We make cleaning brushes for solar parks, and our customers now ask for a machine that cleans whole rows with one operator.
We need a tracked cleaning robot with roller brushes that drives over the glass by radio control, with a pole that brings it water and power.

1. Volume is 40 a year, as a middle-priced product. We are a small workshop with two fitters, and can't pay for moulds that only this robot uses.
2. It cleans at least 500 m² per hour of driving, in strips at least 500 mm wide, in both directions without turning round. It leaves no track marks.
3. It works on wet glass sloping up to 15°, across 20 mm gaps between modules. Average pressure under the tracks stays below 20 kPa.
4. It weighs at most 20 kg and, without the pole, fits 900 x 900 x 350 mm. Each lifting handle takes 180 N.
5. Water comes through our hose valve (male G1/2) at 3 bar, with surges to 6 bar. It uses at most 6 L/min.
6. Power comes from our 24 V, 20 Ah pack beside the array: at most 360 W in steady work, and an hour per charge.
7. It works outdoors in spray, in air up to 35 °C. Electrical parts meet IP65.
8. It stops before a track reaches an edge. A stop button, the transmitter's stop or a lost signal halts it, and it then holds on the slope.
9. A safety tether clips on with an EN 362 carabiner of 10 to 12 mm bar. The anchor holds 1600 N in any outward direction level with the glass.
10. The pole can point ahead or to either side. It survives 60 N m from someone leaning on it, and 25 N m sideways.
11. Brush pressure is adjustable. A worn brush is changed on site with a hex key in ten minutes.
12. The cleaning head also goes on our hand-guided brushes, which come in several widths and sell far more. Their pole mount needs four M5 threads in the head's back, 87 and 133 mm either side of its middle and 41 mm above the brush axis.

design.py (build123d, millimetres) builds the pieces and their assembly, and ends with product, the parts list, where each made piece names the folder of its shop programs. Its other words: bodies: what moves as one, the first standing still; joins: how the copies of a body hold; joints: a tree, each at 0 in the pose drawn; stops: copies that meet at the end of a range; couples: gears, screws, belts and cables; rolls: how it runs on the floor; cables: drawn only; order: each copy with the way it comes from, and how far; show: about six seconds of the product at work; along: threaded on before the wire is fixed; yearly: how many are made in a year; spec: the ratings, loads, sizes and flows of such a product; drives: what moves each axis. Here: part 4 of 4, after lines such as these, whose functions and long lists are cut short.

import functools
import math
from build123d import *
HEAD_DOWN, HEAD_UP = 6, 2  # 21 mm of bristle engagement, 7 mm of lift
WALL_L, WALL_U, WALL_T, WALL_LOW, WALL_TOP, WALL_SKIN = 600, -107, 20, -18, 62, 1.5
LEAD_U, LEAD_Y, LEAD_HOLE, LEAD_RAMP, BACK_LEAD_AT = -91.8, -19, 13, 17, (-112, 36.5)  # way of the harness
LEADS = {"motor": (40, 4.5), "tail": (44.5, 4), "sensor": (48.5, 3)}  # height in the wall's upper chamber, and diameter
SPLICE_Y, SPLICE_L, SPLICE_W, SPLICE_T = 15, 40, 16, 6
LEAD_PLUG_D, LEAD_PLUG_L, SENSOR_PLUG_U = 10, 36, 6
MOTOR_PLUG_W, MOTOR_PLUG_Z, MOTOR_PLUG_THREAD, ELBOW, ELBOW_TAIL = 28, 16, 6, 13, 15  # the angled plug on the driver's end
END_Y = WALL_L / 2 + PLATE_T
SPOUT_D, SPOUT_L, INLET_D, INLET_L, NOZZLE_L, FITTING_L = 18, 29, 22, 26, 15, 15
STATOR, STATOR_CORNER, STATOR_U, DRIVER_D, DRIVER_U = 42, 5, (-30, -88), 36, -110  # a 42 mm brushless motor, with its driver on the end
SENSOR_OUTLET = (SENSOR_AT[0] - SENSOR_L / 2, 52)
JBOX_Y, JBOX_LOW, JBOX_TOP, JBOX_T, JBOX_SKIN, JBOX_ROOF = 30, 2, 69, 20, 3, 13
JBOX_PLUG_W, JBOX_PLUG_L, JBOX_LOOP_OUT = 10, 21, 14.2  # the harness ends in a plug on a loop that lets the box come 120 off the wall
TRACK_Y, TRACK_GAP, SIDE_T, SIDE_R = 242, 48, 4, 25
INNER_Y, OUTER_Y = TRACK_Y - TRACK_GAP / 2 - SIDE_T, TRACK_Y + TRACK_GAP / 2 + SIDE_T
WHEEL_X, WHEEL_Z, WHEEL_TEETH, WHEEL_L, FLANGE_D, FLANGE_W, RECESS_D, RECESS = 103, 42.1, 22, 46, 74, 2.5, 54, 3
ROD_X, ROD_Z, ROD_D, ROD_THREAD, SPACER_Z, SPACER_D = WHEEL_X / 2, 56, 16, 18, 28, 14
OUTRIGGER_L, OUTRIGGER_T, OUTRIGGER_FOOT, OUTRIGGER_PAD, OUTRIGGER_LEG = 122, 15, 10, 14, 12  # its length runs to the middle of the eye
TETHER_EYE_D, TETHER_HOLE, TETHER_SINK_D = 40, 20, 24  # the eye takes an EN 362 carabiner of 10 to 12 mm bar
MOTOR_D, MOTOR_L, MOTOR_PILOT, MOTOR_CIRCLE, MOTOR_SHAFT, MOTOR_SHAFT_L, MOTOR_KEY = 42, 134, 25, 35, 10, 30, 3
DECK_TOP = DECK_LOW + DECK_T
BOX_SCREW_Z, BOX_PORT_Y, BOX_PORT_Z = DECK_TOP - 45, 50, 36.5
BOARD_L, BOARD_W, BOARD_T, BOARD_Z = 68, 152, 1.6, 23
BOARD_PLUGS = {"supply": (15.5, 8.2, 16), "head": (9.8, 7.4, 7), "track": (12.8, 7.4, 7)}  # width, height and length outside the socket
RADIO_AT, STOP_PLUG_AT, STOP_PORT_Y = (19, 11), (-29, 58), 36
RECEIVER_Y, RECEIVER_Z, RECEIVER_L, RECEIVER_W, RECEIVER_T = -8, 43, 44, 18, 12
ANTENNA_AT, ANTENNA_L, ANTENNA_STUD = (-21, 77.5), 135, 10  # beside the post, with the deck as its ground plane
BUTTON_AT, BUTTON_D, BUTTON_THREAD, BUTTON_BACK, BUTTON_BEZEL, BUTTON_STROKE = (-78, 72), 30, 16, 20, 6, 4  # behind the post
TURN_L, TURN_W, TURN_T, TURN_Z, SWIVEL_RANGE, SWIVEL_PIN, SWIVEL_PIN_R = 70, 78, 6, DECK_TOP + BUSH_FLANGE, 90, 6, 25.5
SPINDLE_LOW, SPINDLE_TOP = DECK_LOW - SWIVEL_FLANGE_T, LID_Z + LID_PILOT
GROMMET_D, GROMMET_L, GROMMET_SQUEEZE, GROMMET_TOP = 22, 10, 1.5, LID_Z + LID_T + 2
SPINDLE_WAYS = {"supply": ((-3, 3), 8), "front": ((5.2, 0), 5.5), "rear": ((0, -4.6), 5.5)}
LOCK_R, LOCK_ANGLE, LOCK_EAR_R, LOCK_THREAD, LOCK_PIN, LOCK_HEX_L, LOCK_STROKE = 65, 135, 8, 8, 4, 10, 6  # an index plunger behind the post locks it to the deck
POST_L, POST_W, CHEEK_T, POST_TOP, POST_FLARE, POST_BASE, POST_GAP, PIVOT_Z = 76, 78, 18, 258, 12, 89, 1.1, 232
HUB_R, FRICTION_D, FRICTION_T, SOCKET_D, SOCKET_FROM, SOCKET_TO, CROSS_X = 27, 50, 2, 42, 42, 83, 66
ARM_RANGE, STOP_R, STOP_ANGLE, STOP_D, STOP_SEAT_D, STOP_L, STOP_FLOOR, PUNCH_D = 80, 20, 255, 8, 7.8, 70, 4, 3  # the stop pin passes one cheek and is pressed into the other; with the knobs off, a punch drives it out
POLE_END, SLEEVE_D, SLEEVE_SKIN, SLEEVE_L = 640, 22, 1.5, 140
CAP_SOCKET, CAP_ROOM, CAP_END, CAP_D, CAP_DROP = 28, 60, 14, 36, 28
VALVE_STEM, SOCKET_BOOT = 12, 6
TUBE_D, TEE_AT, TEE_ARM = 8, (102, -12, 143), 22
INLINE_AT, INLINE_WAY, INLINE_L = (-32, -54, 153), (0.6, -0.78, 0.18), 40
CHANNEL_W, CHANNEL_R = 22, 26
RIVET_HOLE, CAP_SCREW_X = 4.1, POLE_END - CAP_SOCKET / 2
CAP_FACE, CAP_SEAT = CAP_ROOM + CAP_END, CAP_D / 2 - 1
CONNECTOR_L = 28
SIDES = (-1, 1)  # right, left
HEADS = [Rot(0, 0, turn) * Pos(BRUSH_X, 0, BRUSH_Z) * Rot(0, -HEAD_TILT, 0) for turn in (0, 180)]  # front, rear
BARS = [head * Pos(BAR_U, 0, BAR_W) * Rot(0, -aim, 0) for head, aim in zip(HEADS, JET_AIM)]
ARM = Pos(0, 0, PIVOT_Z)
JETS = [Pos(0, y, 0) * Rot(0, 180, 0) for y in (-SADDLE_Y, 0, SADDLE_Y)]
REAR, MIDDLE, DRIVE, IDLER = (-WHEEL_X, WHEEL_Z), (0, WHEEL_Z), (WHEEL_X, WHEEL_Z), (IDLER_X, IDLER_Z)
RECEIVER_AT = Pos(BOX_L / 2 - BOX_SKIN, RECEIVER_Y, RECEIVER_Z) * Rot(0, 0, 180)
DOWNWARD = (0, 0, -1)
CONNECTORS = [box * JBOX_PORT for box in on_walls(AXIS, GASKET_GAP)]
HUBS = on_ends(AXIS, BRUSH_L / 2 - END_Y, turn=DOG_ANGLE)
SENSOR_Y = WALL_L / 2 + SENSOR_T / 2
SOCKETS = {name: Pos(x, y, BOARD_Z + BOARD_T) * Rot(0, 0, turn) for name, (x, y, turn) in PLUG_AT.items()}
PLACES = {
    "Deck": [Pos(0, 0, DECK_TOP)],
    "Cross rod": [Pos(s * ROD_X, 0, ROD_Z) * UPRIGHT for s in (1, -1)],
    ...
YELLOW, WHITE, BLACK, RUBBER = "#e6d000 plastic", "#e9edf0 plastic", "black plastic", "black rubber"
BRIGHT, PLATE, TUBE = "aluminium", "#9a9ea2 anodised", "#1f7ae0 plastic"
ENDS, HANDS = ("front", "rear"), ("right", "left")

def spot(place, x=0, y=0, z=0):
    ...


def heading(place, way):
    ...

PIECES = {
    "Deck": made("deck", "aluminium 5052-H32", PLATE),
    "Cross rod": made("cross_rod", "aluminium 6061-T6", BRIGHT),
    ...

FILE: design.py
def share(name, k=0, of=1):
    """The copies in the k-th of so many equal shares: a head's, a track's or an end's."""
    each = len(PLACES[name]) // of
    return [f"{name}-{k * each + n + 1}" for n in range(each)]


def shares(names, k=0, of=1):
    return [copy for name in names for copy in share(name, k, of)]


def one(name, n=0):
    return f"{name}-{n + 1}"


def handed(name, end):
    """The right or left piece at one of the four ends."""
    return one(f"{name} {HANDS[end % 2]}", end // 2)


def place_of(copy):
    name, n = copy.rsplit("-", 1)
    return PLACES[name][int(n) - 1]


# ---- bodies and joints
# Set once and then locked, so no joints here: the tensioner yokes (3 mm up or down, by their jack screws) and the aim of the spray bars
BRUSH_PIECES = ["Brush roller", "Brush hub", "Keeper screw", "Stub shaft", "Stub circlip", "Brush key", "Brush pin", "Brush bearing inner", "Brush motor output"]
NAMES = list(PLACES)
HEAD_PIECES = [name for name in NAMES[NAMES.index("Head bracket"):] if name not in BRUSH_PIECES]
POST_PIECES = [name for name in NAMES[NAMES.index("Swivel plate"):NAMES.index("Arm hub")] if name != "Lock pin"]
ARM_PIECES = NAMES[NAMES.index("Arm hub"):NAMES.index("Inline plug")]
BODIES = {"frame": [], "post": shares(POST_PIECES), "arm": shares(ARM_PIECES), "lock pin": share("Lock pin"), "stop button": share("Stop button")}
JOINTS = [  # the swivel is locked ahead or to either side; to turn it, raise the pole over the loop of the front tube and lift the plunger
    {"name": "swivel", "type": "hinge", "on": "frame", "moves": "post", "at": [0, 0, DECK_TOP], "axis": [0, 0, 1], "range": [-SWIVEL_RANGE, SWIVEL_RANGE], "after": {"arm": 15, "lock": LOCK_STROKE},
     "holds_by": ["Lock pin-1", "Deck-1"]},
    {"name": "arm", "type": "hinge", "on": "post", "moves": "arm", "at": [0, 0, PIVOT_Z], "axis": [0, -1, 0], "range": [0, ARM_RANGE], "holds_by": ["Friction washer-1", "Arm hub-1"]},
    {"name": "lock", "type": "slide", "on": "post", "moves": "lock pin", "at": spot(place_of("Lock pin-1")), "axis": [0, 0, 1], "range": [0, LOCK_STROKE], "holds_by": ["Lock body-1", "Lock pin-1"]},
    {"name": "stop button", "type": "slide", "on": "frame", "moves": "stop button", "at": spot(place_of("Stop button-1")), "axis": [0, 0, -1], "range": [0, BUTTON_STROKE],
     "holds_by": ["Stop switch-1", "Stop button-1"]},
]
STOPS = [{"joint": "swivel", "at": s * SWIVEL_RANGE, "between": ["Swivel plate-1", "Swivel stop pin-1"]} for s in SIDES]
STOPS += [{"joint": "arm", "at": angle, "between": ["Arm hub-1", "Arm stop pin-1"]} for angle in (0, ARM_RANGE)]
COUPLES, DRIVES = [], []
for k, (end, head) in enumerate(zip(ENDS, HEADS)):
    sleeve, stud, s = one("Height sleeve", 2 * k), one("Height stud", 3 * k), 1 - 2 * k
    BODIES[f"{end} head"], BODIES[f"{end} brush"] = shares(HEAD_PIECES, k, 2), shares(BRUSH_PIECES, k, 2)
    JOINTS += [
        {"name": f"{end} head", "type": "hinge", "on": "frame", "moves": f"{end} head", "at": [s * ROD_X, 0, ROD_Z], "axis": [0, -s, 0], "range": [-HEAD_DOWN, HEAD_UP],
         "holds_by": [one("Height washer", 3 * k), sleeve], "lifted": True},
        {"name": f"{end} brush", "type": "hinge", "on": f"{end} head", "moves": f"{end} brush", "at": spot(head), "axis": [0, -s, 0]},
    ]
    STOPS += [{"joint": f"{end} head", "at": angle, "between": [sleeve, stud]} for angle in (-HEAD_DOWN, HEAD_UP)]
    # The torques are those of both motors of the brush, at 2.7 A each and at their drivers' 3.5 A; only the right motor is named
    DRIVES.append({"joint": f"{end} brush", "by": [one("Brush motor right", k), one("Brush motor output", 2 * k)], "rated": 2.2, "peak": 2.8, "speed": 2100})
for k, (hand, s) in enumerate(zip(HANDS, SIDES)):
    wheels, rings = share("Track wheel", k, 2), share("Wheel bearing outer", k, 2)
    members = {
        "track": (DRIVE, [wheels[2], rings[4], one("Drive hub", k), one("Track motor shaft", k)]),
        "middle wheel": (MIDDLE, [wheels[1], *rings[2:4]]),
        "rear wheel": (REAR, [wheels[0], *rings[:2]]),
        "tensioner": (IDLER, [one("Tensioner wheel", k), *share("Tensioner bearing outer", k, 2)]),
    }
    for name, ((x, z), members_of) in members.items():
        BODIES[f"{hand} {name}"] = members_of
        JOINTS.append({"name": f"{hand} {name}", "type": "hinge", "on": "frame", "moves": f"{hand} {name}", "at": [x, s * TRACK_Y, z], "axis": [0, 1, 0]})
        if name != "track":
            COUPLES.append({"follows": f"{hand} {name}", "drive": f"{hand} track", "between": [members_of[0], wheels[2]], "belt": one("Track belt", k)})
    DRIVES.append({"joint": f"{hand} track", "by": [one("Track motor", k), one("Track motor shaft", k)], "rated": 2.9, "peak": 5.8, "speed": 546, "brake": True})


# ---- joins
def joined(name, hosts, kind="press"):
    """Shares the copies of a piece out evenly among their hosts."""
    return [[copy, host, kind] for k, host in enumerate(hosts) for copy in share(name, k, len(hosts))]


END_PLATES = [handed("End plate", end) for end in range(4)]
CAPS = [cap for k in (0, 1) for cap in shares(["Saddle cap", "Inlet cap"], k, 2)]
JOINS = [
    *joined("Board insert", share("Control box")), *joined("Radio receiver", share("Control box"), "glue"),
    *joined("Swivel stop pin", share("Deck")), *joined("Arm stop pin", share("Post")), *joined("Spindle grommet", share("Swivel spindle")),
    *joined("Arm sleeve", share("Arm tube"), "glue"), *joined("Arm collar", share("Arm extension"), "glue"), *joined("Arm rivet", share("Arm extension"), "stake"),
    *joined("Rod dowel", share("Cross rod")), *joined("Saddle", share("Spray bar"), "clamp"),
    *joined("Height stud", share("Inner track plate")), *joined("Height sleeve", share("Head bracket"), "glue"), *joined("Jack insert", share("Tensioner yoke")),
    *joined("Wheel bearing outer", [one("Track wheel", 3 * k + n) for k in (0, 1) for n in (0, 0, 1, 1, 2)]), *joined("Tensioner bearing outer", share("Tensioner wheel")),
    *joined("Rivet nut M5", share("Wall"), "crimp"), *joined("Rivet nut M4", share("Wall"), "crimp"), *joined("Sink stud", share("Cover back")),
    *joined("Plate insert", END_PLATES), *joined("Bar insert", END_PLATES), *joined("Sensor insert", END_PLATES), *joined("Brush bearing outer", END_PLATES), *joined("Shaft seal", END_PLATES),
    *joined("Saddle insert", CAPS), *joined("Wall grommet", share("Wall")), *joined("Back grommet", share("Cover back")), *joined("Plug pin", share("Bar plug")), *joined("Clamp insert", share("Bar clamp")),
    *joined("Brush pin", share("Brush hub")), *joined("Brush pin", share("Brush roller")), *joined("Brush key", share("Stub shaft")),
    *joined("Valve bush", share("Arm end cap"), "glue"), *joined("Socket bush", share("Arm end cap"), "glue"), *joined("Connector bush", share("Junction box"), "glue"),
    *joined("Nozzle bush", share("Saddle"), "glue"), *joined("Fitting bush", share("Inlet cap"), "glue"),
]


# ---- order of assembly
def put(copies_in, travel=20, way=(0, 0, 1)):
    """Steps that bring copies in along a way in their own frames."""
    steps = {}
    for copy in [copies_in] if isinstance(copies_in, str) else copies_in:
        steps.setdefault(tuple(heading(place_of(copy), way)), []).append(copy)
    return [{"put": members_of, "from": list(start), "travel": travel} for start, members_of in steps.items()]


def unit(name, first, steps, start=None, travel=0, **way):
    """A group that is built aside, and the step that brings it in."""
    steps = [{"group": name, "steps": [{"put": first if isinstance(first, list) else [first]}, *steps]}]
    return steps + [{"put": [f"@{name}"], **({"from": list(start), "travel": travel} if start else way)}]


def together(members_of, travel=20, way=(0, 0, 1)):
    return [{"put": members_of, "from": heading(place_of(members_of[0]), way), "travel": travel}]


def bearing(name, n):
    return together([one(f"{name} inner", n), one(f"{name} outer", n)], 40)


UPWARD, ONWARD = (0, 0, 1), (1, 0, 0)


def carriage_steps():
    """Both head leads are threaded through spindle and cap, and laid in the grommet. The cap's screws, which the post leaves open, are tightened once the supply lead lies there too."""
    return [
        {"put": ["Deck-1"]}, *put("Swivel stop pin-1", 30), *unit("spindle", "Swivel spindle-1", put("Flange O-ring-1", 20), DOWNWARD, 25), *put(share("Swivel screw")),
        *put("Swivel bush-1", 25, DOWNWARD), *put("Swivel plate-1", 25), *put("Swivel bush-2", 25), *put("Spindle grommet-1"), *put("Swivel cap-1"), *put(share("Swivel cap screw")),
        *put("Post-1", 30), *put(share("Tie sleeve"), 190), *put(share("Tie screw"), 195), *together(["Lock body-1", "Lock pin-1"]),
        *together(["Stop switch-1", "Stop button-1"], 25), *put("Stop switch nut-1"), *put("Antenna-1"), *put("Antenna nut-1"), *put(share("Cross rod"), 60, (0, -1, 0)), *put(share("Rod dowel")),
        *put(share("Deck bearer"), 50, (0, -1, 0)), *put(share("Deck washer")), *put(share("Deck screw")),
        *[step for end, bracket in enumerate(share("Head bracket"))
          for step in unit(f"bracket {end + 1}", bracket, put(one("Height sleeve", end), 30), heading(place_of(bracket), (0, 0, 1 - end % 2 * 2)), 40)],
    ]


def box_steps():
    """The box comes last but for the rollers: it hangs on the loops of the three leads while their plugs and the antenna's go in; the track motors and the stop switch plug in from outside."""
    inside = [*put(share("Board insert"), 50), *put("Control board-1", 50), *put(share("Board screw"), 50), *put(shares(["Track connector", "Box vent", "Stop connector"])), *put(share("Gland nut"), 8),
              *put("Radio receiver-1", 4, ONWARD), *put(shares(["Track plug", "Head plug", "Supply plug"]), 10, (0, 1, 0)), *put("Box gasket-1")]
    return [*unit("control box", "Control box-1", inside, DOWNWARD, 50), *put(share("Box screw"), 50)]


def track_steps(k):
    """The belt doesn't stretch over the flanges: each wheel enters its loop in the middle, where it is wide, and belt and wheels go on together."""
    hand, out = HANDS[k], (0, SIDES[k], 0)
    mine = functools.partial(share, k=k, of=2)

    def into_belt(name, n, steps, to_middle):
        return unit(f"{hand} {name} wheel", mine("Track wheel")[n], steps, path=[list(to_middle), [0, 60 * SIDES[k], 0]])

    def on_axle(n):
        return [*bearing("Wheel bearing", 5 * k + 2 * n), *put(mine("Wheel axle")[n], 50), *bearing("Wheel bearing", 5 * k + 2 * n + 1), *put([one("Axle collar", 2 * k + n + m) for m in (0, 4)], 10, DOWNWARD)]

    wheels = [*into_belt("rear", 0, on_axle(0), (WHEEL_X + 20, 0, 14)), *into_belt("drive", 2, bearing("Wheel bearing", 5 * k + 4), (-WHEEL_X + 30, 0, 18)), *into_belt("middle", 1, on_axle(1), (10, 0, 12))]
    idler = unit(f"{hand} tensioner wheel", one("Tensioner wheel", k), [*bearing("Tensioner bearing", 2 * k), *put(mine("Tensioner sleeve"), 30), *bearing("Tensioner bearing", 2 * k + 1)], UPWARD, 40)
    axle_screws = mine("Outer axle screw")
    rod_screws = [*put("Tether outrigger-1", 20, out), *put(share("Outrigger screw"), 85)] if k else put(share("Rod screw"), 75)
    return [
        *unit(f"{hand} inner plate", one("Inner track plate", k), [*put(mine("Height stud"), 40, DOWNWARD), *together([one("Track motor", k), one("Track motor shaft", k)], 40, DOWNWARD), *put(mine("Track motor screw"))], out, MOTOR_L + 10),
        *put(mine("Height washer")), *put(mine("Height nut")), *put(mine("Drive hub"), 40), *put(mine("Track spacer"), 60),
        *unit(f"{hand} belt", one("Track belt", k), wheels, out, 60), *put(mine("Inner axle screw")),
        *unit(f"{hand} tensioner", one("Tensioner yoke", k), [*put(mine("Jack insert"), 10), *idler, *put(mine("Tensioner washer")), *put(mine("Tensioner bolt"), 65), *put(mine("Tensioner nut"))], out, 70),
        *unit(f"{hand} outer plate", one("Outer track plate", k), [*put(mine("Stub axle")), *put(axle_screws[2])], out, 25), *put(axle_screws[:2]),
        *rod_screws, *put(mine("Spacer screw"), 75), *put(mine("Spacer washer")), *put(mine("Spacer nut")), *put(mine("Jack screw"), 25),
    ]


def end_plate_steps(end, out):
    mine = functools.partial(share, k=end, of=4)
    inward = [-v for v in out]
    shaft = [*bearing("Brush bearing", end), *put(mine("Shaft seal")), *put(mine("Stub shaft"), 70, DOWNWARD), *put(mine("Stub circlip"), 45), *put(mine("Brush key"), 10, ONWARD)]
    sensor = [{"put": mine("Edge sensor") + mine("Sensor plug"), "from": inward, "travel": 20}, *put(mine("Sensor screw"))]
    plate = unit(f"end plate {end + 1}", END_PLATES[end], [*put(mine("Plate insert")), *put(mine("Bar insert")), *put(mine("Sensor insert")), *shaft, *sensor], out, 70)
    return plate + put(mine("Wall screw"), 40)


def drive_steps(end, out):
    """The motor's plug is passed through the cover back as this goes on, and is mated when the motor is in place."""
    mine = functools.partial(share, k=end, of=4)
    sink = [*put(mine("Sink stud"), 15, DOWNWARD), *put(mine("Heat sink")), *put(mine("Sink nut"), 30)]
    return [
        *put(mine("Bar set screw")), *unit(f"cover back {end + 1}", one("Cover back", end), sink, out, 50), *put(mine("Back grommet")),
        {"put": [handed("Brush motor", end), one("Brush motor output", end)], "from": out, "travel": 50}, *put(mine("Brush motor screw"), 50), *put(mine("Motor plug"), 10),
        {"put": mine("Cover gasket"), "from": out, "travel": 50}, {"put": [handed("Motor cover", end)], "from": out, "travel": 50}, *put(mine("Cover screw"), 60), *put(mine("Back nut"), 10),
    ]


def head_steps(k):
    """The finished harness is drawn through the wall while its ends are open; its tail comes out by the grommet, and plugs to the junction box before this is closed."""
    end, right, left = ENDS[k], heading(HEADS[k], (0, -1, 0)), heading(HEADS[k], (0, 1, 0))
    mine = functools.partial(share, k=k, of=2)
    inward = heading(HEADS[k], (-1, 0, 0))
    bar = [step for n, out in zip((2 * k, 2 * k + 1), (right, left)) for step in (
        *unit(f"bar clamp {n + 1}", one("Bar clamp", n), put(one("Clamp insert", n), 30), out, 230), *unit(f"bar plug {n + 1}", one("Bar plug", n), put(one("Plug O-ring", n), 12, DOWNWARD), out, 20))]
    caps = [step for n in range(3 * k, 3 * k + 3) for step in unit(f"saddle cap {n + 1}", CAPS[n], put(share("Saddle insert", n, 6)), heading(BARS[k], UPWARD), 20)]
    bar += [*put(mine("Plug pin"), 25), *put(mine("Saddle seal")), *put(mine("Saddle")), *caps, *put(mine("Saddle screw"), 30), *put(mine("Nozzle bush")), *put(mine("Fan nozzle")),
            *put(mine("Fitting bush")), *put(mine("Push-in fitting"))]
    steps = [
        *put(mine("Rivet nut M5") + mine("Rivet nut M4")), {"put": mine("Harness splice"), "from": left, "travel": 320}, *put(mine("Wall grommet")),
        *put(mine("Spare screw, thread lock")), *put(mine("Junction gasket")), *put(mine("Junction plug")),
        *unit(f"{end} junction box", one("Junction box", k), [*put(mine("Connector bush")), *put(mine("Head connector"))], inward, 20), *put(mine("Junction screw")),
        *end_plate_steps(2 * k, right), {"put": mine("Hood"), "from": left, "travel": 640},
        *unit(f"{end} spray bar", one("Spray bar", k), bar, left, 640), *put(mine("Clamp set screw"), 40),
        *end_plate_steps(2 * k + 1, left),
        *put(mine("Handle"), 40, (0, 1, 0)), *put(mine("Handle screw"), 30), *drive_steps(2 * k, right), *drive_steps(2 * k + 1, left),
    ]
    return unit(f"{end} head", one("Wall", k), steps, heading(HEADS[k], ONWARD), 80) + put(mine("Bracket screw"), 90)


def roller_steps(k):
    """The roller goes in from below, and is changed by its two keeper screws alone."""
    mine = functools.partial(share, k=k, of=2)
    below = heading(HUBS[2 * k], (-1, 0, 0))
    return [*unit(f"{ENDS[k]} roller", one("Brush roller", k), [*put(mine("Brush hub"), 40), *put(mine("Brush pin"), 120)], below, 180), *put(mine("Keeper screw"), 55)]


def arm_steps():
    """The socket is screwed into the loose cap; its lead is drawn through pole, hub and spindle, and gets its plug last."""
    cap = unit("end cap", "Arm end cap-1", [*put(["Valve bush-1", "Socket bush-1"]), *put(["Inlet valve-1", "Supply socket-1"])], ONWARD, 40)
    pole_steps = [*put("Arm tube-1", 50, ONWARD), *put("Arm sleeve-1", 80, ONWARD), *put("Arm extension-1", 80, ONWARD), *put("Arm rivet-1"), *put("Arm collar-1", 320), *cap,
                  *put(["Cross screw-1", "End cap screw-1"], 50), *put(share("Cross nut")), *put(share("Friction washer"))]
    return [*unit("arm", "Arm hub-1", pole_steps, UPWARD, 60), *put("Arm stop pin-1", 85), *put(share("Star knob")), *put("Pivot bolt-1", 125), *put("Pivot nut-1")]


ORDER = [*carriage_steps(), *track_steps(0), *track_steps(1), *head_steps(0), *head_steps(1), *arm_steps(), *put("Water tee-1", 100, (0, -1, 0)), *put("Inline plug-1", 100),
         *box_steps(), *roller_steps(0), *roller_steps(1)]


# ---- cables and tubes
def lead(d, finish, bend, *corners):
    """A cable through (body, corner) pairs, each corner rounded to the bend radius or as far as its legs allow."""
    points = [Vector(point) for body, point in corners]
    legs = [b - a for a, b in zip(points, points[1:])]
    cut = [0, *[bend * math.tan(math.radians(a.get_angle(b)) / 2) for a, b in zip(legs, legs[1:])], 0]
    room = [min(1, leg.length / (a + b)) if a + b else 1 for leg, a, b in zip(legs, cut, cut[1:])]
    cut = [0, *[t * min(a, b) for t, a, b in zip(cut[1:], room, room[1:])], 0]
    through = []
    for n, leg in enumerate(legs):
        way = leg.normalized()
        stops = [(corners[n][0], points[n] + way * cut[n]), (corners[n + 1][0], points[n + 1] - way * cut[n + 1])]
        if (stops[1][1] - stops[0][1]).length < 0.6:
            stops = stops[:1] if n == 0 else stops[1:]
        through += [[body, [round(v, 2) for v in point], [round(v, 4) for v in way]] for body, point in stops]
    return {"d": d, "finish": finish, "through": through}


def on(body, *points, place=Pos()):
    return [(body, spot(place, *point)) for point in points]


def out_of(body, copy, *heights):
    return on(body, *[(0, 0, z) for z in heights], place=place_of(copy))


def down_the_pole(wide, narrow):
    """Past the cross screws, through the sleeve and round the hub's channel."""
    return on("arm", (POLE_END + 2, wide, 0), (CAP_SCREW_X - 30, wide, 0), (CAP_SCREW_X - 90, narrow, 0), (CROSS_X + 90, narrow, 0), (CROSS_X + 30, wide, 0), (SOCKET_FROM - CHANNEL_R, wide, 0), place=ARM)


def into_board(name, kind):
    width, height, length = BOARD_PLUGS[kind]
    return on("frame", (0, length + 7, height / 2), (0, length, height / 2), place=SOCKETS[name])


def down_the_spindle(name, bend_z, *loop):
    """Gripped in the standing grommet, then round a service loop in the box to a plug on the board."""
    x, y = SPINDLE_WAYS[name][0]
    return on("frame", (x, y, GROMMET_TOP + 3 * SPINDLE_WAYS[name][1]), (x, y, SPINDLE_TOP - GROMMET_L), (x, y, bend_z), *loop) + into_board(name, "supply" if name == "supply" else "head")


def in_harness(k, name, *corners):
    d = LEADS[name][1]
    return lead(d, "light grey rubber", 3.1 * d, *on(f"{ENDS[k]} head", *corners, place=HEADS[k]))


def along_the_wall(k, s):
    """From the splice through the hollow wall to a motor, with a loop under its cover, and by way of its plug to an edge sensor."""
    splice, half, motor_w, sensor_w = s * SPLICE_Y + SPLICE_L / 2, LEAD_PLUG_L / 2, LEADS["motor"][0], LEADS["sensor"][0]
    (back_u, back_w), (outlet_u, outlet_w), elbow, turn = BACK_LEAD_AT, SENSOR_OUTLET, (DRIVER_U - ELBOW, END_Y + MOTOR_PLUG_Z), END_Y - 7.5
    ways = [
        ("motor", [(LEAD_U, splice, motor_w), (LEAD_U, turn + back_u - LEAD_U, motor_w), (back_u, turn, back_w), (back_u, END_Y + 7, back_w), (-124, END_Y + 42, 37),
                   (-129, END_Y + 43, -2), (*elbow, -2), (*elbow, MOTOR_PLUG_W - ELBOW_TAIL)]),
        ("sensor", [(LEAD_U, splice, sensor_w), (LEAD_U, SENSOR_Y, sensor_w), (SENSOR_PLUG_U - half, SENSOR_Y, sensor_w)]),
        ("sensor", [(SENSOR_PLUG_U + half, SENSOR_Y, sensor_w), (SENSOR_PLUG_U + half + 6, SENSOR_Y, sensor_w), (outlet_u - 6, SENSOR_Y, outlet_w), (outlet_u, SENSOR_Y, outlet_w)]),
    ]
    return [in_harness(k, name, *[(u, s * y, w) for u, y, w in way]) for name, way in ways]


def round_the_junction(k):
    """From the head's connector round the box to the junction plug, and on through the grommet to the splice."""
    (tail_w, d), loop = LEADS["tail"], WALL_U - JBOX_LOOP_OUT
    side, inlet = JBOX_Y - JBOX_SKIN - d / 2 - 0.5, [spot(HEADS[k].inverse() * CONNECTORS[k], z=z) for z in (-7, -17)]
    return [
        in_harness(k, "tail", *inlet, (inlet[1][0], 0, 38), (loop, side, 36), (loop, side, JBOX_PLUG_W), (loop, JBOX_PLUG_L / 2, JBOX_PLUG_W)),
        in_harness(k, "tail", (loop, -JBOX_PLUG_L / 2, JBOX_PLUG_W), (loop, -side, JBOX_PLUG_W), (loop, LEAD_Y, tail_w), (LEAD_U, LEAD_Y, tail_w), (LEAD_U, SPLICE_Y - SPLICE_L / 2, tail_w)),
    ]


def to_track_motor(k):
    """From the motor to the box's connector, and from there to the board."""
    s, connector = SIDES[k], one("Track connector", k)
    return [lead(6, RUBBER, 19, *on("frame", (WHEEL_X, s * (INNER_Y - MOTOR_L), BOX_PORT_Z), (WHEEL_X, s * BOX_PORT_Y, BOX_PORT_Z)), *out_of("frame", connector, CONNECTOR_L)),
            lead(3.5, RUBBER, 11, *out_of("frame", connector, -7, -14), *into_board(HANDS[k], "track"))]


TEE = Pos(*TEE_AT)

# Rails: 24 V, 15 A rated and 21.5 A peak, from the outside pack with its own protection and fuse, by the supply socket and 2 x 2.5 mm2
#   to J1, the 20 A fuse F1 and surge diode D1. 5 V, 0.5 A from converter U1 for the controller, the receiver and the encoders.
# Motor rail: 24 V through relay K1, 30 A at 30 V DC. The controller charges the rail through a resistor before K1 closes, and measures it:
#   it doesn't arm if the rail stays up with K1 open.
# Front and rear brush: two motors, each 2.7 A rated and 3.5 A at the limit of its own driver; 7.5 A fuses F3 and F4, J2 and J3, 2 x 0.75 + 4 x 0.14 mm2
#   (black; grey through the in-line plug) to the head's connector, junction plug and splice, then 2 x 0.5 mm2, the command line and the fault line to each motor's plug.
#   A driver that cuts out pulls its head's fault line low, and the controller stops the tracks.
# Right and left track: 35 W, 1.8 A rated and 3.4 A at the limit, on a DRV8871 each (U2, U3) behind 4 A fuses F5 and F6; J4 and J5 and the box's connectors,
#   with two cores for the brake (24 V, 0.2 A, behind the 0.75 A fuse F7) and four for the Hall encoder (5 V, to counter inputs).
# Edge sensors: 24 V, 20 mA from the head's supply behind a 0.3 A fuse in the splice, two to a head, by their plugs, 3 x 0.14 mm2 and the head's lead to inputs of the controller.
# Stop: the coil of K1, the brakes and the precharge, 0.45 A in all, return to ground only through the stop switch on the deck (J8) and, in series, the receiver's relay (J6),
#   which opens on the transmitter's stop or a lost signal. The controller only reads this loop, through 100k, and can't bridge it.
# Radio: the whip on the deck stands 21 mm above the hoods; its coaxial lead plugs into the receiver.
# Slack: the supply lead and the feed tube bow between the cheeks for the arm's range; the head leads and the rear tube have a loop there for the swivel's.
CABLES = [
    lead(TUBE_D, TUBE, 26, *on("arm", (POLE_END + CAP_FACE - 2, 0, 0), (POLE_END + 35, 0, 0), place=ARM), *down_the_pole(-6.7, -4.4),
         *on("post", (16, -1.5, 184), (-32, 5, 184), (-32, 6, 134), (40, 5, 134), (66, 2, 94)), *on("post", (0, 0, -49), (0, 0, -4), place=TEE)),
    lead(TUBE_D, TUBE, 60, *on("post", (-4, 0, 0), (-42, 0, 0), place=TEE), *on("post", (22, -3, 121), (-36, -3, 121), (-36, -4, 177), (20, -11, 177), (20, -11.3, 121), (-28, -11.5, 121)),
         *on("rear head", (-135, -12, 205), (-222, -3, 230)), *out_of("rear head", "Push-in fitting-2", 50, 0)),
    lead(TUBE_D, TUBE, 30, *on("post", (0, 0, 4), (0, 0, 71), place=TEE), *on("frame", (110, 88, 221), (110, 132, 160), (104, 30, 157)),
         *on("front head", (168, 22, 158), (208, 50, 176), (240, 50, 274), (286, 26, 280), (306, 22, 228)), *out_of("front head", "Push-in fitting-1", FITTING_L + 8, 0)),
    lead(8, RUBBER, 25, *on("arm", (POLE_END + CAP_ROOM - SOCKET_BOOT, 0, -CAP_DROP), (POLE_END + CAP_ROOM - 18, 0, -CAP_DROP), place=ARM), *down_the_pole(6.7, 3.9),
         *on("post", (16, 6.7, 184), (-47, 17, 184), (-47, 14, 114)), *down_the_spindle("supply", 42, (30, 38, 48), (30, 81, 52), (-20, 81, 44))),
    lead(5.5, RUBBER, 17, *out_of("front head", "Head connector-1", CONNECTOR_L, CONNECTOR_L + 18), *on("post", (52, 17, 156), (-16, 18, 160), (-16, 18, 122)),
         *down_the_spindle("front", 49, (-10, -42, 49), (-12, -82, 58), (24, -82, 44), (24, -62, 28.3))),
    lead(5.5, "#7b8087 rubber", 30, *out_of("frame", "Inline plug-1", INLINE_L, INLINE_L + 22), *on("post", (48, -98, 140), (68, -45, 146), (41, -17.6, 160), (34, -18.1, 190), (-4, -18.1, 190), (-2, -18.1, 114)),
         *down_the_spindle("rear", 47.5, (-27, -36, 47.5), (-27, -72, 47), (9, -72, 47))),
    lead(5.5, RUBBER, 17, *out_of("rear head", "Head connector-2", CONNECTOR_L, CONNECTOR_L + 18), *on("frame", (-80, 5, 165), (-70, -6, 136)), *out_of("frame", "Inline plug-1", -28, 0)),
    *[cable for k in (0, 1) for cable in round_the_junction(k)],
    *[cable for k in (0, 1) for s in SIDES for cable in along_the_wall(k, s)],
    *[cable for k in (0, 1) for cable in to_track_motor(k)],
    lead(3, RUBBER, 10, *on("frame", (RECEIVER_T, 8, 4), (RECEIVER_T + 12, 8, 4), place=RECEIVER_AT), *on("frame", (*RADIO_AT, RECEIVER_Z + 4), (*RADIO_AT, BOARD_Z + BOARD_T))),
    lead(2, RUBBER, 7, *out_of("frame", "Antenna-1", -ANTENNA_STUD, -ANTENNA_STUD - 7), *on("frame", (-14, 60, 52), (20, 62, 54), (0, 40, 50), (18, 32, 38)),
         *on("frame", *[(RECEIVER_T / 2, -RECEIVER_L / 2 - y, -5) for y in (12, 0)], place=RECEIVER_AT)),
    lead(3.5, RUBBER, 11, *out_of("frame", "Stop switch-1", -BUTTON_BACK), *on("frame", (*BUTTON_AT, BOX_PORT_Z)), *out_of("frame", "Stop connector-1", CONNECTOR_L + 13, CONNECTOR_L)),
    lead(2.5, RUBBER, 8, *out_of("frame", "Stop connector-1", -7, -18), *on("frame", (*STOP_PLUG_AT, 50), (*STOP_PLUG_AT, BOARD_Z + BOARD_T))),
]

product = {
    "name": "Tracked solar panel cleaning robot",
    "yearly": 40,
    "pieces": PIECES,
    "bodies": BODIES,
    "joins": JOINS,
    "joints": JOINTS,
    "stops": STOPS,
    "couples": COUPLES,
    "drives": DRIVES,
    "rolls": {"along": [1, 0, 0], "wheels": [[f"{hand} track", one("Track wheel", 3 * k + 2)] for k, hand in enumerate(HANDS)], "driven_by": "right track"},
    "cables": CABLES,
    "order": ORDER,
    "show": [
        {"move": {"right track": 360, "left track": 360, "front brush": 1440, "rear brush": 1440}, "seconds": 2, "steady": True},
        {"move": {"arm": 45, "lock": LOCK_STROKE}, "seconds": 0.7},
        {"move": {"swivel": SWIVEL_RANGE, "arm": 25}, "seconds": 0.8},
        {"move": {"lock": 0}, "seconds": 0.2},
        {"move": {"right track": 0, "left track": 0, "front brush": 0, "rear brush": 0}, "seconds": 2, "steady": True},
        {"move": {"lock": LOCK_STROKE}, "seconds": 0.2},
        {"move": {"swivel": 0}, "seconds": 0.7},
        {"move": {"arm": 0, "lock": 0}, "seconds": 0.5},
    ],
    # Boxes, motors, sensors and plugs are IP65; the motor covers only keep off the spray, and drain
    "spec": {"grams": 16000, "volts": 24, "watts": 360, "ip": 65, "use": "outdoor, wet", "mates": [["Valve bush-1", "G1/2"]],
             # 60 N m is a hand leaning on the pole: the rear of the tracks lifts from 14 N m, so hose and supply cable are tied to the tether outside its low eye,
             # and the pole, locked toward it, carries only their last metre. The robot skids on wet glass at 25 N m on the swivel's stop.
             # 1600 N, level with the glass, arrests a slide into 0.3 m of slack.
             "loads": [{"joint": "arm", "newton_metres": 60}, {"joint": "swivel", "newton_metres": 25}, {"on": "Handle-1", "newtons": 180, "way": [0, 0, 1]},
                       {"on": "Tether outrigger-1", "newtons": 1600, "way": [0.4, 0.9, 0], "at": [0, OUTER_Y + OUTRIGGER_L + TETHER_HOLE / 2, ROD_Z]}, {"in": "Spray bar-1", "bar": 6}],
             "flows": [{"of": "water", "bar": 3, "in": spot(bar, z=INLET_L - 2), "out": spot(bar * jet, z=SPOUT_L + NOZZLE_L - 6), "bore": 1.2} for bar in BARS for jet in JETS]},
}
